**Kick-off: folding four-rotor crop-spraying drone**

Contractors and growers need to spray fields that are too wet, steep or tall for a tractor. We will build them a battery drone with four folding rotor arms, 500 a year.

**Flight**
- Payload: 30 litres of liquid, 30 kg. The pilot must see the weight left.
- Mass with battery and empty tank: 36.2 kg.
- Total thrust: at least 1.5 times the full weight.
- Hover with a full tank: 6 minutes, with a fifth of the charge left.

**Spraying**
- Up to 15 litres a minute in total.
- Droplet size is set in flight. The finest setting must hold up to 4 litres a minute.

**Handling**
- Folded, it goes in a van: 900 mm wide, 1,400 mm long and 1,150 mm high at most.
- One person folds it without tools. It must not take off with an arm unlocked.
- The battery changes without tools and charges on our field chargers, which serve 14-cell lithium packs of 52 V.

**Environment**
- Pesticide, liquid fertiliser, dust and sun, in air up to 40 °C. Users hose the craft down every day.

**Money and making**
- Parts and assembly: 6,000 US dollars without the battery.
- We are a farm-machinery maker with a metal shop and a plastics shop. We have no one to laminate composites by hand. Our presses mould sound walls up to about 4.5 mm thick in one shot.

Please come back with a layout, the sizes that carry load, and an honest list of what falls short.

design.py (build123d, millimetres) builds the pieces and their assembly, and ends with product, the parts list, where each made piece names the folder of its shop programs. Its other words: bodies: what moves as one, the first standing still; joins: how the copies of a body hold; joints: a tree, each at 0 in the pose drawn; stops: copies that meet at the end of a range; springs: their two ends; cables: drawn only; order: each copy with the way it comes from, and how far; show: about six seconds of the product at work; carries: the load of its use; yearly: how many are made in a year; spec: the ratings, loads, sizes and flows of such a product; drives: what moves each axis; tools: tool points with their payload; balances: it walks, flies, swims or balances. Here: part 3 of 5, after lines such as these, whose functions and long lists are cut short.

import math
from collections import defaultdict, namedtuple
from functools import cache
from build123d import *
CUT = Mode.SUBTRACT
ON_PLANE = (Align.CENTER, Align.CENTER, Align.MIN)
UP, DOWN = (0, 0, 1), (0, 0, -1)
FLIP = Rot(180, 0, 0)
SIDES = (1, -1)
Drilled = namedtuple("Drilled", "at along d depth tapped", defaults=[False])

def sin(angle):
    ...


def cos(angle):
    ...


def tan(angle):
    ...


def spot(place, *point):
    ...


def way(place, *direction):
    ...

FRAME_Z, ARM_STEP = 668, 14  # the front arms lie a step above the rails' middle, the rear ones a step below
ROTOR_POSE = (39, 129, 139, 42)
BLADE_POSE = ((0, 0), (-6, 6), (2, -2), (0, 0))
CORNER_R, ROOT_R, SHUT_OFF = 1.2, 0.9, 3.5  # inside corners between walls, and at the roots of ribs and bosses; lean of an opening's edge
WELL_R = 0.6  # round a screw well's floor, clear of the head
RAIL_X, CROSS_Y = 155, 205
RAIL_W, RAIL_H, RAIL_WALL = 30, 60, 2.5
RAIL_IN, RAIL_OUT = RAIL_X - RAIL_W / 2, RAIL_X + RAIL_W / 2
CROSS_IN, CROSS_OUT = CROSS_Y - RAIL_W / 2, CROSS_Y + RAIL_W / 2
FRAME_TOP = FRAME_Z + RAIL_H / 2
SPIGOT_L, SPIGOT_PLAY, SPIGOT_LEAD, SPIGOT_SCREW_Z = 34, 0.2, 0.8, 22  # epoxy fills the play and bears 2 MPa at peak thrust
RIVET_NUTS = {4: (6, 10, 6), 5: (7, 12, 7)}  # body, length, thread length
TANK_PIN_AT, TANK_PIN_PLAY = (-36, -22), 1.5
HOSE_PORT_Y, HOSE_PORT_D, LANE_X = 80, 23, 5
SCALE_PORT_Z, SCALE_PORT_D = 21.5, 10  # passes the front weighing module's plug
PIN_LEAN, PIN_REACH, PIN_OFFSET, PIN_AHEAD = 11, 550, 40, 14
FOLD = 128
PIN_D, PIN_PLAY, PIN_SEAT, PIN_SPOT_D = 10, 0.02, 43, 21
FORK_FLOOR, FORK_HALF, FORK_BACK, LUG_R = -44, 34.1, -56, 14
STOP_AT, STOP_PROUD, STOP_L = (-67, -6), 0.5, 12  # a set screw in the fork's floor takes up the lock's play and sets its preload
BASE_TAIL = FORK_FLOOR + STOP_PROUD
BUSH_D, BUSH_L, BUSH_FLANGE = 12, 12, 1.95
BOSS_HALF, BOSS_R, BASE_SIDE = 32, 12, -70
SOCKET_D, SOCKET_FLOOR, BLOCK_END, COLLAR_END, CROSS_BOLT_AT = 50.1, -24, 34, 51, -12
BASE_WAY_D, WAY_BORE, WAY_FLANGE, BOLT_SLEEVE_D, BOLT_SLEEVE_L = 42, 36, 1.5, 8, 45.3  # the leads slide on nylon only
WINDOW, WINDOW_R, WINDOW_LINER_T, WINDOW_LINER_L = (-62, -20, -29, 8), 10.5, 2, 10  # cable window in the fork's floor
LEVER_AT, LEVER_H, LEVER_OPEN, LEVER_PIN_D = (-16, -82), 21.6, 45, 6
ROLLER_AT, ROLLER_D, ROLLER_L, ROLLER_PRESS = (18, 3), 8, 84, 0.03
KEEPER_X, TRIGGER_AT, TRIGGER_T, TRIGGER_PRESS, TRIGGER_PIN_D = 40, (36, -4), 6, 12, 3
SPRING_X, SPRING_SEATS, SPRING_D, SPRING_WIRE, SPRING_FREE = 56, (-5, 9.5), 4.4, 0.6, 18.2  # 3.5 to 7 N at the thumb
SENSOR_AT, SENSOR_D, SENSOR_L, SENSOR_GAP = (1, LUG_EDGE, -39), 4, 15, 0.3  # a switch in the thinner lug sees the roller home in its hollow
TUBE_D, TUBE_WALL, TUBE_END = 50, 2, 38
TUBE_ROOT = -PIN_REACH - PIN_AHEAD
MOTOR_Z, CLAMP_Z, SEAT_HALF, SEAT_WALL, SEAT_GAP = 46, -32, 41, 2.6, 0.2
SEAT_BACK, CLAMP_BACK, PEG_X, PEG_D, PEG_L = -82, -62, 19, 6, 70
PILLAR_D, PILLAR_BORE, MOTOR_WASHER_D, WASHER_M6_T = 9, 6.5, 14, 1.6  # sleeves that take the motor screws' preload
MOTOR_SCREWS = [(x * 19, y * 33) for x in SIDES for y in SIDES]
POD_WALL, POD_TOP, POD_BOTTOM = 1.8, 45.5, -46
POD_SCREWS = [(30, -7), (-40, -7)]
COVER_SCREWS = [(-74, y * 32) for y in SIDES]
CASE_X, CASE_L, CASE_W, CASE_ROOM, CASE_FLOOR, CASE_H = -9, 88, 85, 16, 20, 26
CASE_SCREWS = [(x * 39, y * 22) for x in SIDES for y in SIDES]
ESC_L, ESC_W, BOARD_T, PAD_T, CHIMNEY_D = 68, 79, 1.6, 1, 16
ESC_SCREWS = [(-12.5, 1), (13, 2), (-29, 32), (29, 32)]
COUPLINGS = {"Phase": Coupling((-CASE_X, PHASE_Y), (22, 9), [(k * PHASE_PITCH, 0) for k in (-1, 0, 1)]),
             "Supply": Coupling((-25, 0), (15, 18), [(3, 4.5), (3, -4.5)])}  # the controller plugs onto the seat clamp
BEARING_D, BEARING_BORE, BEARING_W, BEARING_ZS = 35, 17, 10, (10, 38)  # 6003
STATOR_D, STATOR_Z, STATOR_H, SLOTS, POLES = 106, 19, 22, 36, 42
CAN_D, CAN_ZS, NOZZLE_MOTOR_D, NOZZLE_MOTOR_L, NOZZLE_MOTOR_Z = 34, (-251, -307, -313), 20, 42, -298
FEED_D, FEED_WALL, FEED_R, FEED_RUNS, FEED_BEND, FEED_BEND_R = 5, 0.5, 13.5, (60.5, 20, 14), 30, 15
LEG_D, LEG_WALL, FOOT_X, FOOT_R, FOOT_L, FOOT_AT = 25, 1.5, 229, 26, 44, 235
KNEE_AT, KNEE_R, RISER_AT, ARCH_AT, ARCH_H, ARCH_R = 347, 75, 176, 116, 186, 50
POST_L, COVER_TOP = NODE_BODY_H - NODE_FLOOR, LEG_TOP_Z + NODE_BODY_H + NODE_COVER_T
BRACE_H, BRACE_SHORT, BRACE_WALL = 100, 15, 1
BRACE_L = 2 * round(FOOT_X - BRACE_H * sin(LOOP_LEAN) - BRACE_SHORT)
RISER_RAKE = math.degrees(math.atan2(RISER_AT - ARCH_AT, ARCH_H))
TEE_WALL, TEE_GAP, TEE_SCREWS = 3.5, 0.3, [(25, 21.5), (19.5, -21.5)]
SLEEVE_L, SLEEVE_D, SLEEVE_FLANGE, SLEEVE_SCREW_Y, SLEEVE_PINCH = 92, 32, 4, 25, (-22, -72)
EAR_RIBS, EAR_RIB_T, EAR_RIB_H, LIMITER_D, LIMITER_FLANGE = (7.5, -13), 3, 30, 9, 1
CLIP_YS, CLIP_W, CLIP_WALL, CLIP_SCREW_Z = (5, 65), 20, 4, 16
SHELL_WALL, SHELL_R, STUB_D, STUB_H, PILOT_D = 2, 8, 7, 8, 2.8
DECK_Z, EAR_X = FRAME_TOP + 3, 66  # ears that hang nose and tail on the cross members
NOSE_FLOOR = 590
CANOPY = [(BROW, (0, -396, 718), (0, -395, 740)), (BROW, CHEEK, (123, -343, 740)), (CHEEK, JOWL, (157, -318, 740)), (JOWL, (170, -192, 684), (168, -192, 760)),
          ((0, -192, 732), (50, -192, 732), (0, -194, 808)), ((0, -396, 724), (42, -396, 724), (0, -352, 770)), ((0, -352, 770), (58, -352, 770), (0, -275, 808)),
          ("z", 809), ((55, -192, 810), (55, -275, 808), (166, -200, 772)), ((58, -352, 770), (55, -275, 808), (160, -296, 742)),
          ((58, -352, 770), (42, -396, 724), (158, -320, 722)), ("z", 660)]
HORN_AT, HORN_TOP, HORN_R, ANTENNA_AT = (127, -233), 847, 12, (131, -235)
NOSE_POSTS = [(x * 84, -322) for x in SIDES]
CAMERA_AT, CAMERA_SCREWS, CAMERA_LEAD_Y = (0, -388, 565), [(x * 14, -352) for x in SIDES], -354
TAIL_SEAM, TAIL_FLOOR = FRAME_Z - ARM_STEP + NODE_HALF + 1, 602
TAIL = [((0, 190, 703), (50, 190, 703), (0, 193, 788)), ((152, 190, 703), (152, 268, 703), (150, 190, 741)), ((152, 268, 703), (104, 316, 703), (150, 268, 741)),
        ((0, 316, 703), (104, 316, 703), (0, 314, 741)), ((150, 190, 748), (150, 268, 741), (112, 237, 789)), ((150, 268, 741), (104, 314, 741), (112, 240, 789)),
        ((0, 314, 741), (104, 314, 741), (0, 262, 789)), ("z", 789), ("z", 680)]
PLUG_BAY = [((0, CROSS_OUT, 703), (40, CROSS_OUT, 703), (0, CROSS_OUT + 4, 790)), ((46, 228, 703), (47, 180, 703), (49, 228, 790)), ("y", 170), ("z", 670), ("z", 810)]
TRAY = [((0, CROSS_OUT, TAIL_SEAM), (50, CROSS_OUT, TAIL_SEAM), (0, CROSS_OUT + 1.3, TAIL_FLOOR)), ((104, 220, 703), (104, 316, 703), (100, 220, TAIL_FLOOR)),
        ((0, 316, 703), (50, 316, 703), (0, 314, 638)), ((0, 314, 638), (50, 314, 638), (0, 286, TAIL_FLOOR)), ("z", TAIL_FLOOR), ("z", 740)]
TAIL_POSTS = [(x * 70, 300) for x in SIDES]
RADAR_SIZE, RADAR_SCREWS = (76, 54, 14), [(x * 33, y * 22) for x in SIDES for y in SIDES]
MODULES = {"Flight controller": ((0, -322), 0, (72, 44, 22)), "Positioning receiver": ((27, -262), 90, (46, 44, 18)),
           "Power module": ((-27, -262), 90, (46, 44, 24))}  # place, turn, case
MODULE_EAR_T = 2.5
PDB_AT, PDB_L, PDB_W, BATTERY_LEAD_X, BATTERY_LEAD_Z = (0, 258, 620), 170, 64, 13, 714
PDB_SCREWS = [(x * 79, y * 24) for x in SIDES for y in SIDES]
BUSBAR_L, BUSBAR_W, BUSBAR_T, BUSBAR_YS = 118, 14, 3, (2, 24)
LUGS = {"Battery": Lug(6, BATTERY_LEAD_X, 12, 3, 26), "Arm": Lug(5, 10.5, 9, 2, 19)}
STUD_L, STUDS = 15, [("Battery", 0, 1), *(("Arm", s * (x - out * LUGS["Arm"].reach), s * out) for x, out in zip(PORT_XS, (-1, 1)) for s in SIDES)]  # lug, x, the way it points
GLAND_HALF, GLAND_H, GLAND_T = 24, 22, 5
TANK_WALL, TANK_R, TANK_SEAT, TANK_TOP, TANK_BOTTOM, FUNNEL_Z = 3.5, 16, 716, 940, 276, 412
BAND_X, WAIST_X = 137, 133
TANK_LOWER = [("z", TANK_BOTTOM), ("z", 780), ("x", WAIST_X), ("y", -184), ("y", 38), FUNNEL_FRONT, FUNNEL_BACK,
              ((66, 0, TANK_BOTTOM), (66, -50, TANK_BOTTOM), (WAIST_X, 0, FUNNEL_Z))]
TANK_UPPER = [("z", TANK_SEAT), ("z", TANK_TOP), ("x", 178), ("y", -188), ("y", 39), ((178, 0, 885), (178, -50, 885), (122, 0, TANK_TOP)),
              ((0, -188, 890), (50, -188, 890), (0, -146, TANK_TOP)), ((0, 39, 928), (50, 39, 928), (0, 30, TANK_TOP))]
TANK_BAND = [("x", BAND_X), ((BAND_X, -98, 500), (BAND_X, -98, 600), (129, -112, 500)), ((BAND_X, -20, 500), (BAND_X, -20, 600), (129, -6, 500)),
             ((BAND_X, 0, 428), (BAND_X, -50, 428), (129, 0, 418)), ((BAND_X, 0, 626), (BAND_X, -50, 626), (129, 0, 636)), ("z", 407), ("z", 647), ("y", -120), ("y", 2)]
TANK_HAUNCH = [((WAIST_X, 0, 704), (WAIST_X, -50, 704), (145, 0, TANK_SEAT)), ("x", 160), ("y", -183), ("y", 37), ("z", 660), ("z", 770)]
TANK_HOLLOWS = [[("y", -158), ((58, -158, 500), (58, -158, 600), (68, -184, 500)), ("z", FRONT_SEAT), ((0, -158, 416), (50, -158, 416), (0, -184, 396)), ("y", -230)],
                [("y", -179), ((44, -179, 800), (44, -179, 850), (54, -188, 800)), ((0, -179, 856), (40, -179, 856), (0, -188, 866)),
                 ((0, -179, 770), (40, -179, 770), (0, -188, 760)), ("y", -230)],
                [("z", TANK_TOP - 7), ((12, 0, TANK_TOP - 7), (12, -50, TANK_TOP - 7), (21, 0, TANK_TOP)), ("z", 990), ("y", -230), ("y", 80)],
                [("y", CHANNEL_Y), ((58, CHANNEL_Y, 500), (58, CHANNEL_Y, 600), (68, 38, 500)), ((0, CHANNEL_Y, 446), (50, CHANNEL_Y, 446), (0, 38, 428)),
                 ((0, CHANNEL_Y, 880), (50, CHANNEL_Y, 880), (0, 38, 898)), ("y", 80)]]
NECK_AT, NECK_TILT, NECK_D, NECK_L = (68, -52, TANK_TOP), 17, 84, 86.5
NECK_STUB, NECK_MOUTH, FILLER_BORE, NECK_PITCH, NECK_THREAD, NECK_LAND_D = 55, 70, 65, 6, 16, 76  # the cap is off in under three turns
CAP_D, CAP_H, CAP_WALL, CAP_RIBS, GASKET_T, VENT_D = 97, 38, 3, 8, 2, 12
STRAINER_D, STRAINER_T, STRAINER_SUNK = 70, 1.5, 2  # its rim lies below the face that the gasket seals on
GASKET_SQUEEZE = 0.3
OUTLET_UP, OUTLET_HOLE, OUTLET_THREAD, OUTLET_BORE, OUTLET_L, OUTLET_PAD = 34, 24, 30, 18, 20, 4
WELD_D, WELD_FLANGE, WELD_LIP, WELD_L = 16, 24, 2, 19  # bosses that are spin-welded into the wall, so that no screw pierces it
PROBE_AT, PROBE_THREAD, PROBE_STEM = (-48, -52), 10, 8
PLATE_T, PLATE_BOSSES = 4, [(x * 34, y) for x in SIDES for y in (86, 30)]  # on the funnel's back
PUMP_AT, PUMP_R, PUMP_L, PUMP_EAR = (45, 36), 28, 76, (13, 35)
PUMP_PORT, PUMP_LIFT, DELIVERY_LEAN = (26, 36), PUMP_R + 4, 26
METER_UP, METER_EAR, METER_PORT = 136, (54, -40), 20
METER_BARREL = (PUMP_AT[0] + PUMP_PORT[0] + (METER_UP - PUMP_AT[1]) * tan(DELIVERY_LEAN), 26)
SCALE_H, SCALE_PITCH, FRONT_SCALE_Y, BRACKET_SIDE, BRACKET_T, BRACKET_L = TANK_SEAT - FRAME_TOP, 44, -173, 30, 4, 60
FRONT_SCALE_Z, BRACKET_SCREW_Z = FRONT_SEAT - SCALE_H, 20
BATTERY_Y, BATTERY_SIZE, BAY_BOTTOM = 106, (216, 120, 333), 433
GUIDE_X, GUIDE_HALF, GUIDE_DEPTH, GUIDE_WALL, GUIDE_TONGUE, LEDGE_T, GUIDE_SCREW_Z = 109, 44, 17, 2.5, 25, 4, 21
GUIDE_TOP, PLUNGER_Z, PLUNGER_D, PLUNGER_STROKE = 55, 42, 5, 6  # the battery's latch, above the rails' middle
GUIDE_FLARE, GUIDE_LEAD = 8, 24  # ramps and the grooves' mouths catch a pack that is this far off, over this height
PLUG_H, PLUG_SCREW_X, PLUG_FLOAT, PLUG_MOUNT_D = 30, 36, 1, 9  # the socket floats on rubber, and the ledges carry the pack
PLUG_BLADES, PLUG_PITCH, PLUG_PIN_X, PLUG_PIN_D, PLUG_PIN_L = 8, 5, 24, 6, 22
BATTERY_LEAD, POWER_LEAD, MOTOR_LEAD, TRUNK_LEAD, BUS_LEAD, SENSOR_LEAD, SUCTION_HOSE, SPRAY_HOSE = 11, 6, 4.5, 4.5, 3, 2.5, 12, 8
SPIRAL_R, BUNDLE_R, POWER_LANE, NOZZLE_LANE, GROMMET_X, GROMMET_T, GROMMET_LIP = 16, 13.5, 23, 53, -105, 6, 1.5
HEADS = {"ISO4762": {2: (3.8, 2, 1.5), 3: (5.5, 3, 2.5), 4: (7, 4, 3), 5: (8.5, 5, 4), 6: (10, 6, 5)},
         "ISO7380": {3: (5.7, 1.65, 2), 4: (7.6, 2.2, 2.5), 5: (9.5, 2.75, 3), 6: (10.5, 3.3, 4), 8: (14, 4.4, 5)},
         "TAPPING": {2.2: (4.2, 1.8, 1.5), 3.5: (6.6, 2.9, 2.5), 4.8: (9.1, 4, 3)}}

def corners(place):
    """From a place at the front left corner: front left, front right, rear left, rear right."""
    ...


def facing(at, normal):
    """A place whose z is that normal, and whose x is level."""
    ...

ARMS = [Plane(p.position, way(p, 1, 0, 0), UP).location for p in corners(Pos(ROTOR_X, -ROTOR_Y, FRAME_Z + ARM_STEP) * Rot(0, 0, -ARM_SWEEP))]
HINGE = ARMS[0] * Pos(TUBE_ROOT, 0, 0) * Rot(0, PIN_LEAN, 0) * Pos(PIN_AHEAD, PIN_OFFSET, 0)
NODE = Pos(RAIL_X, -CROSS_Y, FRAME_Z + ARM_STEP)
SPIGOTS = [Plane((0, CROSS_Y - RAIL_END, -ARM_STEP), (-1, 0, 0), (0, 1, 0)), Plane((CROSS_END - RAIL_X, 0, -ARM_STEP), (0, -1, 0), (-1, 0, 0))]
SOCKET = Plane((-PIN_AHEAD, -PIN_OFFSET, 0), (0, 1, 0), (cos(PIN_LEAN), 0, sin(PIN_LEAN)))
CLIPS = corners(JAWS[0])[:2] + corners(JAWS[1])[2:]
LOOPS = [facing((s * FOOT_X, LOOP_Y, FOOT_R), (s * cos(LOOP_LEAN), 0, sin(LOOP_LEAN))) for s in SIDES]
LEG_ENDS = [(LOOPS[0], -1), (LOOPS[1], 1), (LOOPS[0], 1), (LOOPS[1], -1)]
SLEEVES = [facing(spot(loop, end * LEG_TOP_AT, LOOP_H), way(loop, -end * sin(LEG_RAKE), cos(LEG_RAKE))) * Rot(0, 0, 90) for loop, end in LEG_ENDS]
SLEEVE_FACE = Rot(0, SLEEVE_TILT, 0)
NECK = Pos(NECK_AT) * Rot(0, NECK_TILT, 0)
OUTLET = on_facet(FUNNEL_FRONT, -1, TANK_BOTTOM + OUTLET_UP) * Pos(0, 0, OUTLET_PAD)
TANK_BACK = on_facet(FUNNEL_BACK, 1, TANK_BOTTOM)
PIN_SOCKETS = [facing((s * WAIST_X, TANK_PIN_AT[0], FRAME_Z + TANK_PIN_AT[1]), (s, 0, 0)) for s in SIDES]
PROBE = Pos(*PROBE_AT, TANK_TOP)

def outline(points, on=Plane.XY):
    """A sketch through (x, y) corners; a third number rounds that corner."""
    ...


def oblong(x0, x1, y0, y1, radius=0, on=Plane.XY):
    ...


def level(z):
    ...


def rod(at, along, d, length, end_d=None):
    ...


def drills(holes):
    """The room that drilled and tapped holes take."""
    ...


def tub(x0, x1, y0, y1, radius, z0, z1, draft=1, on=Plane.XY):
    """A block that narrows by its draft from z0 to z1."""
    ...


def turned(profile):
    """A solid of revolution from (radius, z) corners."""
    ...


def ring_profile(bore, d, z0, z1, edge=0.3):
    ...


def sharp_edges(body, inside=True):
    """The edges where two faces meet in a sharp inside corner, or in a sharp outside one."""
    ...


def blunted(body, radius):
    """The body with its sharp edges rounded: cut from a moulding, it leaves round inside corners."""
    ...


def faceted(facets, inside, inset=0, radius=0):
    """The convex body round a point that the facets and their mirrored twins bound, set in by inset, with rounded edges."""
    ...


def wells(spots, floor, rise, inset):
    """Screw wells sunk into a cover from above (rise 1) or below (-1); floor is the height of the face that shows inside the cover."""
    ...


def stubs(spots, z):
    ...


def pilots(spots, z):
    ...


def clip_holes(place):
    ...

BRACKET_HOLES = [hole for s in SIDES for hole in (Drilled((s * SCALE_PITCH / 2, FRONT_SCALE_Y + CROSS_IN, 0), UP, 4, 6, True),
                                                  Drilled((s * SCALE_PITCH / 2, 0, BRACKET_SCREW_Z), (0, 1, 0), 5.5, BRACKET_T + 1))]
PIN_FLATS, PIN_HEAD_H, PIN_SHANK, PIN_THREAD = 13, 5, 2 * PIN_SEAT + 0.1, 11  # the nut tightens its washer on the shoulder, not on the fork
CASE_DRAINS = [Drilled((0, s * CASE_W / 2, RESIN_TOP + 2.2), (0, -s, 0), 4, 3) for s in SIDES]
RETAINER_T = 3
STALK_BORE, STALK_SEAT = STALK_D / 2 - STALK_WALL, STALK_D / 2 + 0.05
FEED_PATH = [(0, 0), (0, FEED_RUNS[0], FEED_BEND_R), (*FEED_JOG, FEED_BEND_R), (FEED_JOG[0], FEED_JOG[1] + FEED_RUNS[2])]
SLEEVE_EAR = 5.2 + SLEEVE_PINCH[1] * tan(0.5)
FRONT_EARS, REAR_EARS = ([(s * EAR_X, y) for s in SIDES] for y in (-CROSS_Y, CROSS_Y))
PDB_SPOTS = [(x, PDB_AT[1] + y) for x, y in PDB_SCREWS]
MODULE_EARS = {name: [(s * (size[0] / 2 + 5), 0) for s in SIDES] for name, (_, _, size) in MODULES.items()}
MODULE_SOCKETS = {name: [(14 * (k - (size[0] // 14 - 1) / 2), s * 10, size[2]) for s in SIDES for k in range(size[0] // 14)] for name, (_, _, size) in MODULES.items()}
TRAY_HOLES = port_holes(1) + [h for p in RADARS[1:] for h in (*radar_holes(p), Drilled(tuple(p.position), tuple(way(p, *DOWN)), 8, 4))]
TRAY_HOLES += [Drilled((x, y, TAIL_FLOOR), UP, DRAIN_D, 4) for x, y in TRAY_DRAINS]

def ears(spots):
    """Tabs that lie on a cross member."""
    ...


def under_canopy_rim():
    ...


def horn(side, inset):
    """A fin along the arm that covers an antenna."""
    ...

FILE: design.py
@cache
def canopy_form(inset):
    with BuildPart() as canopy:
        add(faceted(CANOPY, (0, -280, 740), inset, SHELL_R))
        add(horn(1, inset))
        if not inset:
            fillet(sharp_edges(canopy.part), CORNER_R)
        split(bisect_by=Plane.YZ)
        mirror(about=Plane.YZ)
    return canopy.part


@cache
def tail_form(inset):
    with BuildPart() as canopy:
        add(faceted(TAIL, (0, 250, 730), inset, SHELL_R))
        add(faceted(PLUG_BAY, (0, 200, 730), -inset, CORNER_R), mode=CUT)
        fillet(canopy.edges(Select.NEW), CORNER_R + SHELL_WALL - inset)
    return canopy.part


def canopy(form, under_rim, ear_spots, post_spots):
    """A shell down to its rim, with a well for each screw."""
    screws = ear_spots + post_spots
    with BuildPart() as room:
        add(form(SHELL_WALL))
        add(wells(screws, DECK_Z, 1, SHELL_WALL), mode=CUT)
    with BuildPart() as shell:
        add(form(0))
        add(blunted(room.part, ROOT_R), mode=CUT)
        add(under_rim - wells(screws, DECK_Z, 1, SHELL_WALL + 1), mode=CUT)
        add([blunted(well, WELL_R) for well in wells(screws, DECK_Z, 1, 0)], mode=CUT)
        add([rod((x, y, DECK_Z), UP, d, 5) for spots, d in ((ear_spots, 4.5), (post_spots, 3.9)) for x, y in spots], mode=CUT)
    return shell.part


def under_tail_seam():
    """All below the tail canopy's rim, with the notch for the battery leads."""
    return Solid.make_box(600, 300, 200, Plane((-300, 100, TAIL_SEAM - 200))) + tub(-GLAND_HALF - 1, GLAND_HALF + 1, CROSS_OUT - 8, CROSS_OUT + 12, 0, TAIL_SEAM, TAIL_SEAM + GLAND_H, 3)


def make_lead_grommet():
    """Fills the tail canopy's notch round the battery leads."""
    with BuildPart() as grommet:
        extrude(outline([(-GLAND_HALF - 1.2, 0), (GLAND_HALF + 1.2, 0), (GLAND_HALF, GLAND_H + 0.3), (-GLAND_HALF, GLAND_H + 0.3)]), GLAND_T)
        with Locations([(s * BATTERY_LEAD_X, BATTERY_LEAD_Z - TAIL_SEAM) for s in SIDES]):
            Hole(BATTERY_LEAD / 2)
    return grommet.part


def make_front_canopy():
    return canopy(canopy_form, under_canopy_rim(), FRONT_EARS, NOSE_POSTS)


def make_tail_canopy():
    return canopy(tail_form, under_tail_seam(), REAR_EARS, TAIL_POSTS)


@cache
def tray_form(inset):
    with BuildPart() as tray:
        add(faceted(TRAY, (0, 260, 660), inset, 5))
        for well in wells(TAIL_POSTS, DECK_Z - STUB_H, -1, inset) + wells(PDB_SPOTS, PDB_AT[2] - STUB_H, -1, inset):
            add(blunted(well, ROOT_R), mode=CUT)
    return tray.part


def make_tail_tray(drilled=True):
    with BuildPart() as tray:
        add(tray_form(0))
        add(blunted(tray_form(SHELL_WALL), ROOT_R), mode=CUT)
        split(bisect_by=level(TAIL_SEAM), keep=Keep.BOTTOM)
        add(ears(REAR_EARS))
        for spots, z in ((TAIL_POSTS, DECK_Z - STUB_H), (PDB_SPOTS, PDB_AT[2] - STUB_H)):
            add(stubs(spots, z))
            add(pilots(spots, z), mode=CUT)
        if drilled:
            add(drills(TRAY_HOLES), mode=CUT)
    return tray.part


def make_distribution_board():
    with BuildPart() as board:
        Box(PDB_L, PDB_W, BOARD_T, align=ON_PLANE)
        with Locations(PDB_SCREWS):
            Hole(1.85)
    return board.part


BUSBAR_HOLES = [Drilled((x, 0, BUSBAR_T), DOWN, LUGS[lug].stud, BUSBAR_T + 2) for lug, x, _ in STUDS]


def make_busbar(drilled=True):
    """Studs are pressed in from below, flush."""
    with BuildPart() as bar:
        with BuildSketch():
            RectangleRounded(BUSBAR_L, BUSBAR_W, 2)
        extrude(amount=BUSBAR_T)
        if drilled:
            add(drills(BUSBAR_HOLES), mode=CUT)
    return bar.part


def make_lug(name):
    """A crimped tube lug, its barrel bent upright."""
    stud, reach, width, thick, height = LUGS[name]
    with BuildPart() as lug:
        with BuildSketch(), Locations((reach / 2, 0)):
            SlotCenterToCenter(reach, width)
        extrude(amount=thick)
        add(rod((reach, 0, thick), UP, width - 1, height - thick))
        Hole(stud / 2 + 0.2)
    return lug.part


def make_module(name):
    length, width, height = MODULES[name][2]
    with BuildPart() as module:
        Box(length, width, height, align=ON_PLANE)
        chamfer(module.edges().group_by(Axis.Z)[-1], 2)
        extrude(oblong(-length / 2 - 10, length / 2 + 10, -6, 6, 4), MODULE_EAR_T)
        with Locations(MODULE_SOCKETS[name]):
            Box(10, 7, 4, align=ON_PLANE)  # keyed, sealed sockets
        with Locations(MODULE_EARS[name]):
            Hole(1.95)
    return module.part


def make_radar():
    length, width, height = RADAR_SIZE
    with BuildPart() as radar:
        add(tub(-length / 2, length / 2, -width / 2, width / 2, 5, 0, height, 6))
        with Locations([(x, y, 4) for x, y in RADAR_SCREWS]):
            Box(11, 11, height, align=ON_PLANE, mode=CUT)
            Hole(1.6)
    return radar.part


def make_camera():
    """A barrel with the lens between two lamps, on a tab that screws under the nose."""
    top, back = NOSE_FLOOR - CAMERA_AT[2], CAMERA_SCREWS[0][1] - CAMERA_AT[1]
    with BuildPart() as camera:
        Cylinder(25, 58, rotation=(0, 90, 0))
        fillet(camera.edges().filter_by(GeomType.CIRCLE), 11)
        extrude(oblong(-21, 21, 5, back + 22, 4, level(top)), -4)
        extrude(outline([(10, -8), (back + 20, top - 12), (back + 20, top - 2), (10, top - 2)], Plane.YZ), 6, both=True)
        add([rod((x, 0, 0), (0, -1, 0), d, reach) for x, d, reach in ((0, 18, 29), (-17, 10, 26), (17, 10, 26))])
        add(rod((0, -27, 0), (0, -1, 0), 12, 3), mode=CUT)
        add([rod((x, back, top - 5), UP, 3.9, 6) for x, _ in CAMERA_SCREWS], mode=CUT)
    return camera.part


def make_antenna():
    """Its foot screws into the post and holds the node's cover; its socket lies above the cover."""
    top = HORN_TOP - 12 - COVER_TOP
    return turned([(0, -8), (2.5, -8), (2.5, 0), (5, 0), (5, 20), (4, 21), (4, top - 58), (9, top - 54), (9, top, 5), (0, top)])


def make_cover_post():
    with BuildPart() as post:
        with BuildSketch():
            RegularPolygon(4, 6, major_radius=False)
        extrude(amount=POST_L)
        add(rod((0, 0, 0), DOWN, 5, 7))
        add(rod((0, 0, POST_L), DOWN, 5, 12), mode=CUT)
    return post.part


def make_weighing_module():
    """A load button under a plate that spreads the load over the tank's wall."""
    with BuildPart() as module:
        extrude(oblong(-28, 28, -12, 12, 4), 4)
        extrude(oblong(-16, 16, -12, 12, 3), SCALE_H - 5)
        Cylinder(7, SCALE_H, align=ON_PLANE)
        extrude(Pos(0, 0, SCALE_H) * oblong(-16, 16, -8, 8, 3), -3)
        with GridLocations(SCALE_PITCH, 0, 2, 1):
            Hole(2.25)
    return module.part


def make_battery_socket():
    """Two pointed pins draw it into line before the blades meet."""
    r = PLUG_PIN_D / 2
    with BuildPart() as socket:
        extrude(oblong(-43, 43, -13, 13, 4, level(PLUG_FLOAT)), 4)
        extrude(oblong(-29, 29, -13, 13, 3, level(PLUG_FLOAT)), PLUG_H - PLUG_FLOAT)
        with Locations((0, 0, PLUG_H)), GridLocations(PLUG_PITCH, 0, PLUG_BLADES, 1):
            Box(2, 18, 12, align=ON_PLANE)
        chamfer(socket.edges().group_by(Axis.Z)[-1], 0.7)
        with Locations([(s * PLUG_PIN_X, 0, PLUG_H) for s in SIDES]):
            add(turned([(0, 0), (r, 0), (r, PLUG_PIN_L - 7), (0.6, PLUG_PIN_L), (0, PLUG_PIN_L)]))
        with GridLocations(2 * PLUG_SCREW_X, 0, 2, 1):
            Hole(PLUG_MOUNT_D / 2)
    return socket.part


def make_socket_mount():
    r, top = PLUG_MOUNT_D / 2 + 0.1, 4 + 2 * PLUG_FLOAT
    return turned([(2.1, 0), (r + 1, 0), (r + 1, PLUG_FLOAT), (r, PLUG_FLOAT), (r, top - PLUG_FLOAT), (r + 1.5, top - PLUG_FLOAT), (r + 1.5, top), (2.1, top)])


def make_battery():
    width, length, height = BATTERY_SIZE
    plug_z, plug_y = FRAME_TOP + PLUG_H + PLUG_FLOAT - BAY_BOTTOM - LEDGE_T, CROSS_Y - BATTERY_Y
    with BuildPart() as battery:
        extrude(oblong(-width / 2, width / 2, -length / 2, length / 2, 10), height)
        extrude(oblong(-40, 40, 0, plug_y + 14, 6, level(plug_z)), height - plug_z)
        with GridLocations(width, 2 * GUIDE_TONGUE, 2, 2):
            Box(12, 3, height - 40, align=ON_PLANE, mode=CUT)
            mouth = [(-1.5 - GUIDE_FLARE, 0), (1.5 + GUIDE_FLARE, 0), (1.5, GUIDE_LEAD), (-1.5, GUIDE_LEAD)]
            add(Solid.extrude(outline(mouth, Plane.YZ.offset(-6)), (12, 0, 0)), mode=CUT)
        with Locations((0, plug_y, plug_z)), GridLocations(PLUG_PITCH, 0, PLUG_BLADES, 1):
            Box(2.4, 18.6, 13, align=ON_PLANE, mode=CUT)
        add([rod((s * PLUG_PIN_X, plug_y, plug_z), UP, PLUG_PIN_D + 0.2, PLUG_PIN_L + 1) for s in SIDES], mode=CUT)
        extrude(oblong(-75, 75, height - 20, height + 38, 14, Plane.XZ), 12, both=True)
        extrude(oblong(-60, 60, height, height + 26, 6, Plane.XZ), 12, both=True, mode=CUT)
        add(rod((0, -38, height), UP, 16, 2))  # power switch
        add(rod((-width / 2, 0, FRAME_Z + PLUNGER_Z - BAY_BOTTOM - LEDGE_T), (1, 0, 0), PLUNGER_D + 2, PLUNGER_STROKE + 1), mode=CUT)
    return battery.part

# ---------------------------------------------------------------- tank and liquid path


@cache
def tank_form(inset):
    with BuildPart() as tank:
        add(faceted(TANK_LOWER, (0, -60, 500), inset, TANK_R))
        add(faceted(TANK_UPPER, (0, -60, 820), inset, TANK_R))
        add(faceted(TANK_HAUNCH, (0, -60, 720), inset, TANK_R))
        add(faceted(TANK_BAND, (0, -60, 500), inset, 12))
        for hollow, inside in zip(TANK_HOLLOWS, ((0, -200, 550), (0, -200, 810), (0, -60, 970), (0, 50, 600))):
            add(faceted(hollow, inside, -inset, 6), mode=CUT)
            fillet(tank.edges(Select.NEW), 6.5 - inset)
        add(OUTLET * Pos(0, 10) * turned([(0, -8), (40 - 1.2 * inset, -8), (35 - 0.55 * inset, -inset, 6 - inset), (0, -inset)]))
        add(rod(Vector(NECK_AT) + Vector(2, 0, -12), UP, 126 - 2.8 * inset, 28, 70 - 2.8 * inset))
        add(NECK * turned([(0, -30), (NECK_D / 2 - inset, -30), (NECK_D / 2 - inset, NECK_STUB - inset, 5 - inset * 0.8), (0, NECK_STUB - inset)]))
        fillet(tank.edges(Select.NEW), 2 + inset)
    return tank.part


TANK_PORTS = [(OUTLET, OUTLET_HOLE), (NECK * Pos(0, 0, NECK_STUB + 2), NECK_MOUTH),
              *((place, WELD_D) for place in (PROBE, *PIN_SOCKETS, *(TANK_BACK * Pos(*at) for at in PLATE_BOSSES)))]
TANK_HOLES = [Drilled(tuple(place.position), tuple(way(place, *DOWN)), d, 8) for place, d in TANK_PORTS]


def make_tank():
    with BuildPart() as tank:
        add(tank_form(0))
        add(tank_form(TANK_WALL), mode=CUT)
        add(drills(TANK_HOLES), mode=CUT)
    return tank.part


FILLER_NECK = [(FILLER_BORE / 2, NECK_STUB - TANK_WALL), (NECK_MOUTH / 2 - 0.5, NECK_STUB - TANK_WALL), (NECK_MOUTH / 2, NECK_STUB - TANK_WALL + 0.5), (NECK_MOUTH / 2, NECK_STUB),
               (NECK_D / 2, NECK_STUB), (NECK_D / 2, NECK_L - 4), (NECK_LAND_D / 2, NECK_L - 1.5), (NECK_LAND_D / 2, NECK_L),
               (STRAINER_D / 2 + 0.3, NECK_L), (STRAINER_D / 2 + 0.3, NECK_L - STRAINER_SUNK), (FILLER_BORE / 2, NECK_L - STRAINER_SUNK)]


def make_filler_neck():
    return turned(FILLER_NECK)


CAP_CORE, CAP_RIM, CAP_THREAD_END = NECK_D / 2 - 1.75, CAP_WALL - CAP_H, -4
CAP_THREAD_START = CAP_THREAD_END - NECK_THREAD - 1
TANK_CAP = [(VENT_D / 2, 0), (CAP_CORE, 0), (CAP_CORE, CAP_THREAD_END), (NECK_D / 2, CAP_THREAD_END), (NECK_D / 2, CAP_THREAD_START), (NECK_D / 2 + 0.5, CAP_THREAD_START),
            (NECK_D / 2 + 0.7, CAP_RIM), (NECK_D / 2 + CAP_WALL, CAP_RIM), (NECK_D / 2 + CAP_WALL, -12), (CAP_D / 2, -9), (CAP_D / 2, 0), (CAP_D / 2 - 2, CAP_WALL), (VENT_D / 2, CAP_WALL)]


def make_tank_cap():
    """z = 0 is the face that presses the gasket; the plain skirt sets the cap square before the thread takes."""
    with BuildPart() as cap:
        revolve(outline(TANK_CAP, Plane.XZ), Axis.Z)
        with PolarLocations(0, CAP_RIBS):
            add(tub(NECK_D / 2 + 1.5, CAP_D / 2 + 1.2, -5, 5, 1.5, -0.5, -16, 4))
    return cap.part


def make_strainer():
    r, rim = FILLER_BORE / 2 - 0.3, STRAINER_D / 2
    return turned([(0, -70), (r - 8, -70), (r, 0), (rim, 0), (rim, STRAINER_T), (r - 1, STRAINER_T), (r - 9, -69), (0, -69)])


def make_vent_valve():
    r = VENT_D / 2
    return turned([(1.5, -9), (r - 0.5, -9), (r + 1.5, -CAP_WALL - 0.3), (r + 0.6, -CAP_WALL), (r + 0.6, 0), (11, 0), (9, 3), (1.5, 3)])


def make_level_probe():
    with BuildPart() as probe:
        revolve(outline([(0, -630), (PROBE_STEM / 2, -627), (PROBE_STEM / 2, -20), (PROBE_THREAD / 2, -20), (PROBE_THREAD / 2, 0), (13, 0), (13, 4), (0, 4)], Plane.XZ), Axis.Z)
        Box(22, 30, 1400, mode=Mode.INTERSECT)
    return probe.part


WELD_BOSS = [(0, -WELD_L), (WELD_D / 2 - 0.5, -WELD_L), (WELD_D / 2, 0.5 - WELD_L), (WELD_D / 2, 0), (WELD_FLANGE / 2, 0), (WELD_FLANGE / 2, WELD_LIP), (0, WELD_LIP)]
WELD_BORES = {"Plate boss": (3.5, 17), "Pin socket": (5 + 2 * TANK_PIN_PLAY, 17), "Probe boss": (PROBE_THREAD, WELD_LIP + WELD_L)}  # diameter, depth


def weld_boss(name):
    with BuildPart() as boss:
        revolve(outline(WELD_BOSS, Plane.XZ), Axis.Z)
        add(rod((0, 0, WELD_LIP), DOWN, *WELD_BORES[name]), mode=CUT)
    return boss.part


def make_plate_boss():
    return weld_boss("Plate boss")


def make_pin_socket():
    return weld_boss("Pin socket")


def make_probe_boss():
    return weld_boss("Probe boss")


OUTLET_BOSS = [(OUTLET_BORE / 2, -TANK_WALL), (OUTLET_HOLE / 2 - 0.5, -TANK_WALL), (OUTLET_HOLE / 2, -2.5), (OUTLET_HOLE / 2, 0), (24, 0), (24, 2), (21, 5), (OUTLET_THREAD / 2, 5),
               (OUTLET_THREAD / 2, OUTLET_L - 1), (OUTLET_THREAD / 2 - 1, OUTLET_L), (OUTLET_BORE / 2, OUTLET_L)]
TEE_BARB = (36, -14, 24)


def make_outlet_boss():
    return turned(OUTLET_BOSS)


def make_outlet_tee():
    """A union nut on a tee with two hose barbs; z = 0 is its sealing face."""
    x, y, z = TEE_BARB
    with BuildPart() as tee:
        add(rod((0, 0, -11), UP, 38, 17))
        with Locations((0, 0, -3)), PolarLocations(19, 10):
            Box(4, 4, 14)
        add([rod((0, 0, 2), (0, y, z - 2), 22, 34), rod((-20, y, z), (1, 0, 0), 19, 40), rod((-x, y, z), (1, 0, 0), 13, 2 * x)])
        add([rod((s * 27, y, z), (s, 0, 0), 19, 7) for s in SIDES])
        add([rod((0, 0, 0), DOWN, OUTLET_THREAD, 12), rod((0, 2, -4), (0, y - 2, z + 4), 13, 34), rod((-x, y, z), (1, 0, 0), 9, 2 * x)], mode=CUT)
    return tee.part


PUMP_SCREWS = [(s * PUMP_AT[0] + e * PUMP_EAR[0], PUMP_AT[1] + PUMP_EAR[1]) for s in SIDES for e in SIDES]
METER_SCREWS = [(s * METER_EAR[0], METER_UP + METER_EAR[1]) for s in SIDES]
PLATE_HOLES = [Drilled((x, y, PLATE_T), DOWN, 4, 6, True) for x, y in PUMP_SCREWS + METER_SCREWS]


def make_pump_plate(drilled=True):
    with BuildPart() as plate:
        extrude(outline([(-48, 20, 6), (48, 20, 6), (76, 68, 6), (66, 106, 6), (-66, 106, 6), (-76, 68, 6)]), PLATE_T)
        extrude(oblong(-16, 16, 34, 92, 8), PLATE_T, mode=CUT)
        with Locations(PLATE_BOSSES):
            Hole(2.75)
        if drilled:
            add(drills(PLATE_HOLES), mode=CUT)
    return plate.part


def make_pump(side):
    """Motor and head along x, the head outward; inlet below, outlet above, one foot with two screw holes."""
    x, reach, ports = side * PUMP_PORT[0], PUMP_PORT[1], [(0, -1, 0), (side * sin(DELIVERY_LEAN), cos(DELIVERY_LEAN), 0)]
    with BuildPart() as pump:
        add(rod((-side * PUMP_L / 2, 0, 0), (side, 0, 0), 2 * PUMP_R - 8, PUMP_L - 22))
        add(rod((side * (PUMP_L / 2 - 24), 0, 0), (side, 0, 0), 2 * PUMP_R, 24))
        add(rod((side * PUMP_L / 2, 0, 0), (side, 0, 0), 30, 3, 24))
        add([rod((x, 0, 0), along, 14, reach) for along in ports])
        extrude(oblong(-26, 26, 8, PUMP_EAR[1] + 6, 4, level(-PUMP_LIFT)), 4)
        extrude(oblong(-26, 26, 8, 16, 0, level(-PUMP_LIFT)), 16)
        add([rod((s * PUMP_EAR[0], PUMP_EAR[1], -PUMP_LIFT), UP, 4.5, 4) for s in SIDES], mode=CUT)
        add([rod((x - 8, 0, 0), (1, 0, 0), 42, 16), rod((x, 0, 0), (-side, 0, 0), 8.1, 56), *(rod((x, 0, 0), along, 8, reach) for along in ports)], mode=CUT)
    return pump.part


def make_pump_impeller():
    with BuildPart() as impeller:
        Cylinder(8, 15.8)
        with PolarLocations(13, 6):
            Box(15, 2.5, 15)
        Cylinder(4, 55, align=ON_PLANE)
    return impeller.part


def make_flow_meter():
    """Two measuring barrels in line with the pumps' outlets, on a bar with the electronics."""
    x, z = METER_BARREL
    with BuildPart() as meter:
        add(tub(-62, 62, -18, 20, 6, 0, 36, 4))
        extrude(oblong(-x, x, -9, 9, 0, level(z - 8)), 16)
        for s in SIDES:
            extrude(oblong(s * METER_EAR[0] - 6, s * METER_EAR[0] + 6, METER_EAR[1] - 6, -10, 3), 4)
            add(rod((s * METER_EAR[0], METER_EAR[1], 0), UP, 4.5, 5), mode=CUT)
            with Locations(Plane((s * x, 0, z), z_dir=(s * sin(DELIVERY_LEAN), cos(DELIVERY_LEAN)))):
                Cylinder(12, 30)
                Cylinder(7.5, 2 * METER_PORT)
                Cylinder(4, 2 * METER_PORT, mode=CUT)
    return meter.part


# ---------------------------------------------------------------- standard parts


def make_screw(name):
    standard, size = name.split()
    d, length = map(float, size.lstrip("M").split("x"))
    head, height, key = HEADS[standard][d]
    tip = [(0.3, -length), (d / 2, 0.8 * d - length)] if standard == "TAPPING" else [(0.4 * d, -length), (d / 2, 0.1 * d - length)]
    crown = [(head / 2, 0.9 * height), (0.45 * head, height)] if standard == "ISO4762" else [(head / 2, 0.25 * height), (0.42 * head, 0.62 * height), (0.29 * head, height)]
    with BuildPart() as screw:
        revolve(outline([(0, -length), *tip, (d / 2, 0), (head / 2, 0), *crown, (0, height)], Plane.XZ), Axis.Z)
        with BuildSketch(level(height)):
            RegularPolygon(key / 2, 6, major_radius=False)
        extrude(amount=-0.55 * height, mode=CUT)
    return screw.part


def make_locknut(d, flats, height, collar):
    with BuildPart() as nut:
        with BuildSketch():
            RegularPolygon(flats / 2, 6, major_radius=False)
        extrude(amount=height)
        Cylinder(0.46 * flats, collar, align=ON_PLANE)
        Hole(d / 2)
    return nut.part


def make_dowel(d, length):
    return turned(ring_profile(0, d, 0, length, d / 10))


def make_stop_screw():
    with BuildPart() as screw:
        add(turned(ring_profile(0, 6, -STOP_L, 0, 0.4)))
        with BuildSketch():
            RegularPolygon(1.5, 6, major_radius=False)
        extrude(amount=-3.5, mode=CUT)
    return screw.part


def make_fold_bush():
    return turned([(PIN_D / 2, -BUSH_L), (BUSH_D / 2, -BUSH_L), (BUSH_D / 2, 0), (9, 0), (9, BUSH_FLANGE), (PIN_D / 2, BUSH_FLANGE)])


def make_rivet_nut(size, head=0):
    """Flush, or with a flat head. The bulge that setting raises behind the wall is left out"""
    d, length, threaded = RIVET_NUTS[size]
    top = [(d / 2, 0), (d / 2 + 1.5, 0), (d / 2 + 1.5, head)] if head else [(d / 2, 0)]
    return turned([(size / 2, -length), (d / 2, -length), *top, (d / 2 - 0.6, head), (d / 2 - 0.6, threaded - length), (size / 2, threaded - length)])


def make_plunger_body():
    with BuildPart() as body:
        with BuildSketch():
            RegularPolygon(5, 6, major_radius=False)
        extrude(amount=6)
        add(rod((0, 0, 0), DOWN, 8, GUIDE_DEPTH))
        Hole(PLUNGER_D / 2 + 0.03)
    return body.part


def make_plunger_pin():
    tip, r = -GUIDE_DEPTH - PLUNGER_STROKE, PLUNGER_D / 2
    return turned([(0, tip), (r - 0.5, tip), (r, tip + 0.5), (r, 6), (5, 6), (5, 15), (9, 18), (9, 22, 1.5), (0, 22)])


def make_lock_switch():
    return turned(ring_profile(0, SENSOR_D, 0, SENSOR_L))


def make_grommet(hole, bore, wall):
    r = hole / 2 + 0.1
    return turned([(bore / 2, -wall - 1.5), (r - 0.3, -wall - 1.5), (r + 0.3, -wall - 0.3), (r, -wall), (r, 0), (r + 2, 0), (r + 2, GROMMET_LIP), (bore / 2, GROMMET_LIP)])


def make_blanking_plug():
    r = STALK_BORE
    return turned([(0, -7), (r - 0.5, -7), (r + 0.4, -4.5), (r, -4), (r + 0.4, -2), (r, -1.5), (r, 0), (11, 0), (10, 2), (0, 2)])


# ---------------------------------------------------------------- where each copy goes, in the order of assembly

CORNERS = ("front left", "front right", "rear left", "rear right")
HANDS = ("left", "right")
SPINS = (1, -1, -1, 1)
PLACES, BODIES, JOINS, STEPS = defaultdict(list), defaultdict(list, frame=[]), [], [[]]
JOINTS, STOPS, DRIVES, SPRINGS = [], [], [], []


def fit(piece, place, body="frame"):
    """Adds a copy and gives its name."""
    PLACES[piece].append(place)
    BODIES[body].append(f"{piece}-{len(PLACES[piece])}")
    return BODIES[body][-1]


def step(copies, come_from, travel, **more):
    STEPS[-1].append({"put": copies, **({"from": list(come_from), "travel": travel} if STEPS[-1] and not more else more)})


def put(piece, places, come_from=UP, travel=60, body="frame", to=None, by=None, **more):
    """Copies of one piece go in; come_from is in the piece's own coordinates. With to and by, they are joined."""
    many = places if isinstance(places, list) else [places]
    copies = [fit(piece, place, body) for place in many]
    step(copies, way(many[0], *come_from), travel, **more)
    JOINS.extend([copy, to, by] for copy in copies if to)
    return copies if many is places else copies[0]


def build_aside():
    STEPS.append([])


def bring(group, come_from=UP, travel=60, **more):
    steps = STEPS.pop()
    STEPS[-1].append({"group": group, "steps": steps})
    step(["@" + group], come_from, travel, **more)


def pattern(place, spots, z=0, turn=Rot()):
    return [place * Pos(x, y, z) * turn for x, y in spots]


def set_nuts(size, seats, host):
    """Rivet nuts give the thin walls of the frame their threads."""
    put(f"Rivet nut M{size}", seats, travel=15, to=host, by="crimp")


def handed(corner, x, y, z):
    """A point of a left corner's piece, on that corner's piece."""
    return Pos(x, y, z * SIDES[corner % 2])


def hinge(name, on, moves, place, axis=UP, **more):
    JOINTS.append({"name": name, "type": "hinge", "on": on, "moves": moves, "at": list(place.position), "axis": list(way(place, *axis)), **more})


def stop(joint, at, *between):
    STOPS.append({"joint": joint, "at": at, "between": list(between)})


NODES, HINGES = corners(NODE), corners(HINGE)
NODE_NAMES = [f"{end} node {hand}" for end in ("Front", "Rear") for hand in HANDS]
RAILS = [f"Side rail {hand}-1" for hand in HANDS]
GUIDES = [facing((s * GUIDE_X, BATTERY_Y, FRAME_Z), (s, 0, 0)) for s in SIDES]
GUIDE_SCREWS = [(0, s * GUIDE_SCREW_Z) for s in SIDES]
CASES = [arm * Pos(CASE_X, 0, CLAMP_Z) for arm in ARMS]
ESCS = [case * Pos(0, 0, PAD_T - CASE_ROOM) for case in CASES]
STALKS = {2: CASES[2] * Pos(0, 0, -CASE_H) * Rot(0, 0, 180), 3: CASES[3] * Pos(0, 0, -CASE_H)}
FEED_SIDE = Rot(0, 0, 90)
FEED = FEED_SIDE * Pos(FEED_R, 0, CAN_ZS[1] + 0.5) * Rot(90, 0, 0)
VALVE = Pos(spot(FEED, *FEED_PATH[-1]))
TEE_PLACE = OUTLET * Pos(0, 0, OUTLET_L + GASKET_T - GASKET_SQUEEZE)
PLATE = TANK_BACK * Pos(0, 0, WELD_LIP)
PUMPS = [PLATE * Pos(-s * PUMP_AT[0], PUMP_AT[1], PLATE_T + PUMP_LIFT) for s in SIDES]
METER = PLATE * Pos(0, METER_UP, PLATE_T)
SCALES = [Pos(0, FRONT_SCALE_Y, FRONT_SCALE_Z), *[Pos(s * RAIL_X, 0, FRAME_TOP) * Rot(0, 0, 90) for s in SIDES]]
PLUG = Pos(0, CROSS_Y, FRAME_TOP)


def fit_frame():
    put("Cross member", Pos(0, -CROSS_Y, FRAME_Z))
    for i in (0, 1):
        put(NODE_NAMES[i], NODES[i], (1, 0, 0), to="Cross member-1", by="glue")
    for s, hand in zip(SIDES, HANDS):
        rail = put(f"Side rail {hand}", Pos(s * RAIL_X, 0, FRAME_Z), (0, 1, 0))
        put("Hose grommet", Pos(s * RAIL_X, HOSE_PORT_Y, FRAME_Z - RAIL_H / 2) * FLIP, travel=15, to=rail, by="press")
    build_aside()
    put("Cross member", Pos(0, CROSS_Y, FRAME_Z) * Rot(0, 0, 180))
    for i in (2, 3):
        put(NODE_NAMES[i], NODES[i], (1, 0, 0), to="Cross member-2", by="glue")
    bring("rear end", (0, 1, 0), 60)
    for i, place in enumerate(NODES):
        JOINS.append([NODE_NAMES[i] + "-1", RAILS[i % 2], "glue"])
        for plane in SPIGOTS:
            put("Frame screw", pattern(place * handed(i, *plane.origin) * Rot(plane.location.orientation), [(-RAIL_W / 2, s * SPIGOT_SCREW_Z) for s in SIDES], SPIGOT_L / 2, Rot(0, -90, 0)), travel=25)
        put("Lock switch", HINGES[i] * handed(i, *SENSOR_AT) * Rot(-90, 0, 0) * Pos(0, 0, SENSOR_GAP), DOWN, 30, to=NODE_NAMES[i] + "-1", by="glue")
        window = HINGES[i] * Plane((FORK_FLOOR - WINDOW_LINER_L / 2, 0, 0), (0, 1, 0), (SIDES[i % 2], 0, 0)).location
        put("Window liner", window, (0, 0, SIDES[i % 2]), to=NODE_NAMES[i] + "-1", by="glue")
        put("Stop screw", HINGES[i] * handed(i, BASE_TAIL, *STOP_AT) * Rot(0, 90, 0))


def socket_ears(sleeve):
    return pattern(sleeve, [(0, s * SLEEVE_SCREW_Y) for s in SIDES], 0, SLEEVE_FACE * FLIP)


def fit_landing_gear():
    for side, hand in enumerate(HANDS):
        build_aside()
        loop = put("Leg loop", LOOPS[side])
        for i in (side, side + 2):
            put("Foot", LOOPS[side] * Pos(LEG_ENDS[i][1] * FOOT_AT, 0) * Rot(0, 90, 0), to=loop, by="press", along=loop)
        for i in (side, side + 2):
            socket = put("Leg socket", SLEEVES[i], travel=100, to=loop, by="clamp")
            put("Socket limiter", socket_ears(SLEEVES[i]), travel=12, to=socket, by="press")
            pinch = SLEEVES[i] * Pos(SLEEVE_PINCH[0], 0, SLEEVE_PINCH[1]) * Rot(90, 0, 0)
            put("Clamp screw", pinch * Pos(0, 0, SLEEVE_EAR), travel=25)
            put("Clamp nut", pinch * FLIP * Pos(0, 0, SLEEVE_EAR), travel=15)
        bring(f"{hand} legs", DOWN, 60)
    for sleeve in SLEEVES:
        put("Socket screw", [ear * Pos(0, 0, SLEEVE_FLANGE + LIMITER_FLANGE) for ear in socket_ears(sleeve)], travel=20)
    for pair in ((0, 1), (2, 3)):
        crossings = [spot(LEG_ENDS[i][0], LEG_ENDS[i][1] * (RISER_AT - BRACE_H * tan(RISER_RAKE)), BRACE_H) for i in pair]
        tees = []
        for i, at, s in zip(pair, crossings, SIDES):
            loop, end = LEG_ENDS[i]
            tees.append(Plane(at, (-s, 0, 0), Vector(-s, 0, 0).cross(way(loop, -end * sin(RISER_RAKE), cos(RISER_RAKE)))).location)
        put("Cross brace", Pos(-BRACE_L / 2, crossings[0].Y, crossings[0].Z) * Rot(0, 90, 0), (1, 0, 0), 30)
        for tee in tees:
            for hand, come_from in zip(HANDS, (UP, DOWN)):
                put(f"Tee half {hand}", tee, come_from, 20)
            put("Clamp screw", pattern(tee, TEE_SCREWS, TEE_WALL + TEE_GAP), travel=25)
            put("Clamp nut", pattern(tee, TEE_SCREWS, -TEE_WALL - TEE_GAP, FLIP), travel=15)


def fit_bay():
    for i, place in enumerate(CLIPS):
        heads = [place * Pos(h.at) * Rot(0, 90, 0) for h in clip_holes(CLIPS[i - i % 2])]
        set_nuts(5, [head * Pos(0, 0, -CLIP_WALL) for head in heads], RAILS[i % 2])
        clip = put("Upper arm clip" if i < 2 else "Lower arm clip", place, (1, 0, 0))
        put("Rail screw", heads, travel=20)
        put("Clip liner", place, travel=25, to=clip, by="glue")
    for rail, guide, socket in zip(RAILS, GUIDES, PIN_SOCKETS):
        set_nuts(5, pattern(guide, GUIDE_SCREWS, RAIL_IN - GUIDE_X, FLIP), rail)
        set_nuts(5, socket * Pos(0, 0, RAIL_OUT - WAIST_X), rail)
    put("Scale grommet", facing((0, -CROSS_IN, FRAME_Z + SCALE_PORT_Z), (0, 1, 0)), travel=15, to="Cross member-1", by="press")
    bracket = Pos(0, -CROSS_IN, FRONT_SCALE_Z) * Rot(0, 180, 0)
    seats = [bracket * Pos(h.at) * Rot(-90, 0, 0) for h in BRACKET_HOLES[1::2]]
    set_nuts(5, seats, "Cross member-1")
    put("Scale bracket", bracket, (0, 1, 0))
    put("Rail screw", [seat * Pos(0, 0, BRACKET_T) for seat in seats])
    for place, host in zip(SCALES, [None, *RAILS]):
        spots = [(s * SCALE_PITCH / 2, 0) for s in SIDES]
        if host:
            set_nuts(4, pattern(place, spots), host)
        put("Weighing module", place)
        put("Deck screw" if host else "Unit screw", pattern(place, spots, 4))
    spots = [(s * PLUG_SCREW_X, 0) for s in SIDES]
    set_nuts(4, pattern(PLUG, spots), "Cross member-2")
    build_aside()
    socket = put("Battery socket", PLUG)
    put("Socket mount", pattern(PLUG, spots), travel=15, to=socket, by="press")
    bring("battery socket")
    put("Deck screw", pattern(PLUG, spots, 4 + 2 * PLUG_FLOAT))


def stowed(i):
    """Rotor and blades as they lie for folding: the front blades along their arm, the rear ones beyond its end."""
    x, y, _ = way(ARMS[i], 1, 0, 0)
    aim = math.degrees(math.atan2(y, x)) + (180 if i < 2 else 0)
    turn = round((aim - 90 - ROTOR_POSE[i] + 90) % 180 - 90)
    s = round(sin(aim - ROTOR_POSE[i] - turn))
    return {f"{CORNERS[i]} rotor": turn, **{f"{CORNERS[i]} blade {k + 1}": e * s * 90 - BLADE_POSE[i][k] for k, e in enumerate(SIDES)}}


def unlatched(i):
    return {f"{CORNERS[i]} trigger": TRIGGER_PRESS, f"{CORNERS[i]} latch": LEVER_OPEN}


def fit_arm(i):
    name, at, node_copy = CORNERS[i], HINGES[i], NODE_NAMES[i] + "-1"
    arm, lever_body, trigger_body, pivot = f"{name} arm", f"{name} lever", f"{name} catch", HINGES[i] * Pos(*LEVER_AT)
    build_aside()
    base = put(f"Arm base {HANDS[i % 2]}", at, body=arm)
    for turn in (Rot(), FLIP):
        put("Fold bush", at * turn * Pos(0, 0, BOSS_HALF), body=arm, to=base, by="press")
    keeper = put("Keeper stud", at * Pos(LEVER_AT[0] + KEEPER_X, BASE_SIDE) * Rot(90, 0, 0), body=arm)
    put("Way liner", ARMS[i] * Plane((TUBE_ROOT + SOCKET_FLOOR, 0, 0), DOWN if i < 2 else UP, (-1, 0, 0)).location, DOWN, 90, arm, base, "glue")
    build_aside()
    tube = put("Arm tube", ARMS[i], body=arm)
    put("Bolt sleeve", ARMS[i] * Pos(TUBE_ROOT + CROSS_BOLT_AT, BOLT_SLEEVE_L / 2) * Rot(90, 0, 0), (-1, 0, 0), 25, arm)  # wedged across the bore until the bolt is in
    bring(f"{name} tube", way(ARMS[i], 1, 0, 0), 90)
    JOINS.append([tube, base, "glue"])
    put("Cross bolt", at * handed(i, *SOCKET.from_local_coords((-BASE_SIDE - PIN_OFFSET, 0, CROSS_BOLT_AT))) * Rot(-90, 0, 0), travel=70, body=arm)
    build_aside()
    lever = put("Latch lever", pivot, body=lever_body)
    spring = put("Trigger spring", pivot * Pos(SPRING_X, SPRING_SEATS[0]) * Rot(-90, 0, 0), DOWN, 30, lever_body)
    trigger = put("Trigger", pivot, (0, -1, 0), 30, trigger_body)
    put("Trigger pin", pivot * Pos(*TRIGGER_AT, -10), body=lever_body, to=lever, by="press")
    roller = put("Lock roller", pivot * Pos(*ROLLER_AT), body=lever_body, to=lever, by="press")
    bring(lever_body, path=[list(way(at, -1.9, 0, 0)), list(way(at, 0, -40, 0))])
    put("Lever pin", pivot * Pos(0, 0, -18), body=arm, to=base, by="press")  # lever and trigger pin grip by grooves that aren't drawn
    bring(arm, way(at, 0, -1, 0), 110)
    upright = at if way(at, *UP).Z > 0 else at * FLIP
    put("Fold pin", upright * Pos(0, 0, PIN_SEAT), travel=110)
    shoulder = upright * FLIP * Pos(0, 0, PIN_SHANK - PIN_SEAT)
    put("Fold washer", shoulder, travel=30)
    put("Fold nut", shoulder * Pos(0, 0, WASHER_M6_T), travel=30)
    first = {**stowed(i - 2), **unlatched(i - 2), f"{CORNERS[i - 2]} fold": FOLD} if i > 1 else {}
    hinge(f"{name} fold", "frame", arm, at, range=[0, FOLD], after={**first, **stowed(i), **unlatched(i)}, holds_by=[roller, node_copy])
    hinge(f"{name} latch", arm, lever_body, pivot, DOWN, range=[0, LEVER_OPEN], after={f"{name} trigger": TRIGGER_PRESS}, holds_by=[trigger, keeper])
    hinge(f"{name} trigger", lever_body, trigger_body, pivot * Pos(*TRIGGER_AT), range=[0, TRIGGER_PRESS])
    stop(f"{name} fold", 0, base, f"Stop screw-{i + 1}")
    stop(f"{name} fold", FOLD, tube, f"Clip liner-{i + 1}")
    stop(f"{name} latch", 0, roller, node_copy)
    stop(f"{name} latch", LEVER_OPEN, lever, base)
    stop(f"{name} trigger", 0, trigger, keeper)
    stop(f"{name} trigger", TRIGGER_PRESS, trigger, lever)
    SPRINGS.append({"copy": spring, "from": [trigger_body, list(spot(pivot, SPRING_X, SPRING_SEATS[0]))], "to": [lever_body, list(spot(pivot, SPRING_X, SPRING_SEATS[1]))]})


def rotor_place(i):
    return Pos(spot(ARMS[i], 0, 0, MOTOR_Z)) * Rot(0, 0, ROTOR_POSE[i])


def fit_motor(i):
    arm, rotor, still, turning = f"{CORNERS[i]} arm", f"{CORNERS[i]} bell", ARMS[i] * Pos(0, 0, MOTOR_Z), rotor_place(i)
    build_aside()
    base, inner_rings = put("Motor base", still, body=arm), []
    for z in reversed(BEARING_ZS):
        outer, inner = fit("Bearing outer ring", still * Pos(0, 0, z), arm), fit("Bearing inner ring", still * Pos(0, 0, z), rotor)
        step([outer, inner], DOWN, 60)
        JOINS.append([outer, base, "press"])
        inner_rings.append(inner)
        if z == BEARING_ZS[1]:
            for spacer, body in (("Bearing spacer", arm), ("Shaft spacer", rotor)):
                put(spacer, still * Pos(0, 0, BEARING_ZS[0] + BEARING_W), DOWN, body=body)
    stator = put("Stator", still * Pos(0, 0, STATOR_Z), body=arm, to=base, by="glue")
    build_aside()
    bell = put("Motor bell", turning, body=rotor)
    shaft = put("Motor shaft", turning, travel=70, body=rotor, to=bell, by="press")
    yoke = put("Rotor yoke", turning, DOWN, body=rotor, to=bell, by="glue")
    magnets = put("Magnet ring", turning * Pos(0, 0, STATOR_Z), DOWN, body=rotor, to=yoke, by="glue")
    bring(rotor, UP, 70)
    JOINS.extend([inner, shaft, "press"] for inner in inner_rings)  # both bearing seats are transition fits, drawn at the nominal size
    under = turning * Pos(0, 0, BEARING_ZS[0]) * FLIP
    put("Shaft retainer", under, body=rotor)
    put("Frame screw", under * Pos(0, 0, RETAINER_T), body=rotor)
    bring(f"{CORNERS[i]} motor", UP, 40)
    hinge(f"{CORNERS[i]} rotor", arm, rotor, still)
    DRIVES.append({"joint": f"{CORNERS[i]} rotor", "by": [stator, magnets], "rated": 7.9, "peak": 14.6, "speed": 5130 * 6})

def fit_pod(i):
    at, arm, tube, case = ARMS[i], f"{CORNERS[i]} arm", f"Arm tube-{i + 1}", CASES[i]
    put("Arm grommet", at * Pos(GROMMET_X, 0, 0) * Rot(0, 0, 180 * (i % 2)) * Rot(0, 90, 0) * Pos(0, 0, -GROMMET_T / 2), (0, 0, SIDES[i % 2]), TUBE_END - GROMMET_X + 10, arm, tube, "press")
    put("Motor seat", at * Pos(0, 0, MOTOR_Z) * FLIP, DOWN, body=arm, to=tube, by="glue")
    put("Seat pin", at * Pos(PEG_X, 0, CLAMP_Z + SEAT_WALL), DOWN, 80, arm, tube, "glue")
    build_aside()
    clamp = put("Seat clamp", at * Pos(0, 0, CLAMP_Z), body=arm)
    for name, coupling in COUPLINGS.items():
        put(f"{name} plug", case * Pos(*coupling.at), DOWN, 20, arm, clamp, "press")
    bring(f"{CORNERS[i]} clamp", DOWN)
    fit_motor(i)
    put("Motor pillar", pattern(at, MOTOR_SCREWS, CLAMP_Z), DOWN, 90, arm)
    put("Motor washer", pattern(at, MOTOR_SCREWS, CLAMP_Z, FLIP), body=arm)
    put("Motor screw", pattern(at, MOTOR_SCREWS, CLAMP_Z - WASHER_M6_T, FLIP), travel=100, body=arm)
    put("Arm lamp", at, (1, 0, 0), body=arm, to=tube, by="glue")
    build_aside()
    case_copy = put("Controller case", case, body=arm)
    for hole in CASE_DRAINS:
        put("Drain eyelet", case * facing(hole.at, -Vector(hole.along)), travel=10, body=arm, to=case_copy, by="crimp")
    put("Thermal pad", case * Pos(0, 0, -CASE_ROOM), body=arm)
    build_aside()
    board = put("Controller board", ESCS[i], body=arm)
    for name, coupling in COUPLINGS.items():
        put(f"{name} socket", ESCS[i] * Pos(*coupling.at, BOARD_T), body=arm, to=board, by="solder")
    bring(f"{CORNERS[i]} board")
    put("Board screw", pattern(ESCS[i], ESC_SCREWS, BOARD_T), body=arm)
    put("Chimney bush", case * Pos(0, 0, -CASE_H), DOWN, 30, arm, case_copy, "glue")
    put("Potting", ESCS[i] * Pos(0, 0, BOARD_T), body=arm, to=case_copy, by="glue", in_place="poured")
    bring(f"{CORNERS[i]} controller", DOWN, 40)
    put("Case screw", pattern(case, CASE_SCREWS, -CASE_FLOOR, FLIP), body=arm)
    for s, hand in zip(SIDES, HANDS):
        put(f"Pod shell {hand}", at, (0, s, 0), 70, arm)
        put("Shell screw", [at * Pos(x, s * (SEAT_HALF + POD_WALL - 0.2), z) * Rot(-90 * s, 0, 0) for x, z in POD_SCREWS], body=arm)
    put("Pod cover", at * Pos(0, 0, MOTOR_Z), body=arm)
    put("Cover screw", pattern(at, COVER_SCREWS, MOTOR_Z + SHELL_WALL), body=arm)
    if i not in STALKS:
        put("Blanking plug", case * Pos(0, 0, -CASE_H) * FLIP, body=arm, to=f"Chimney bush-{i + 1}", by="press")
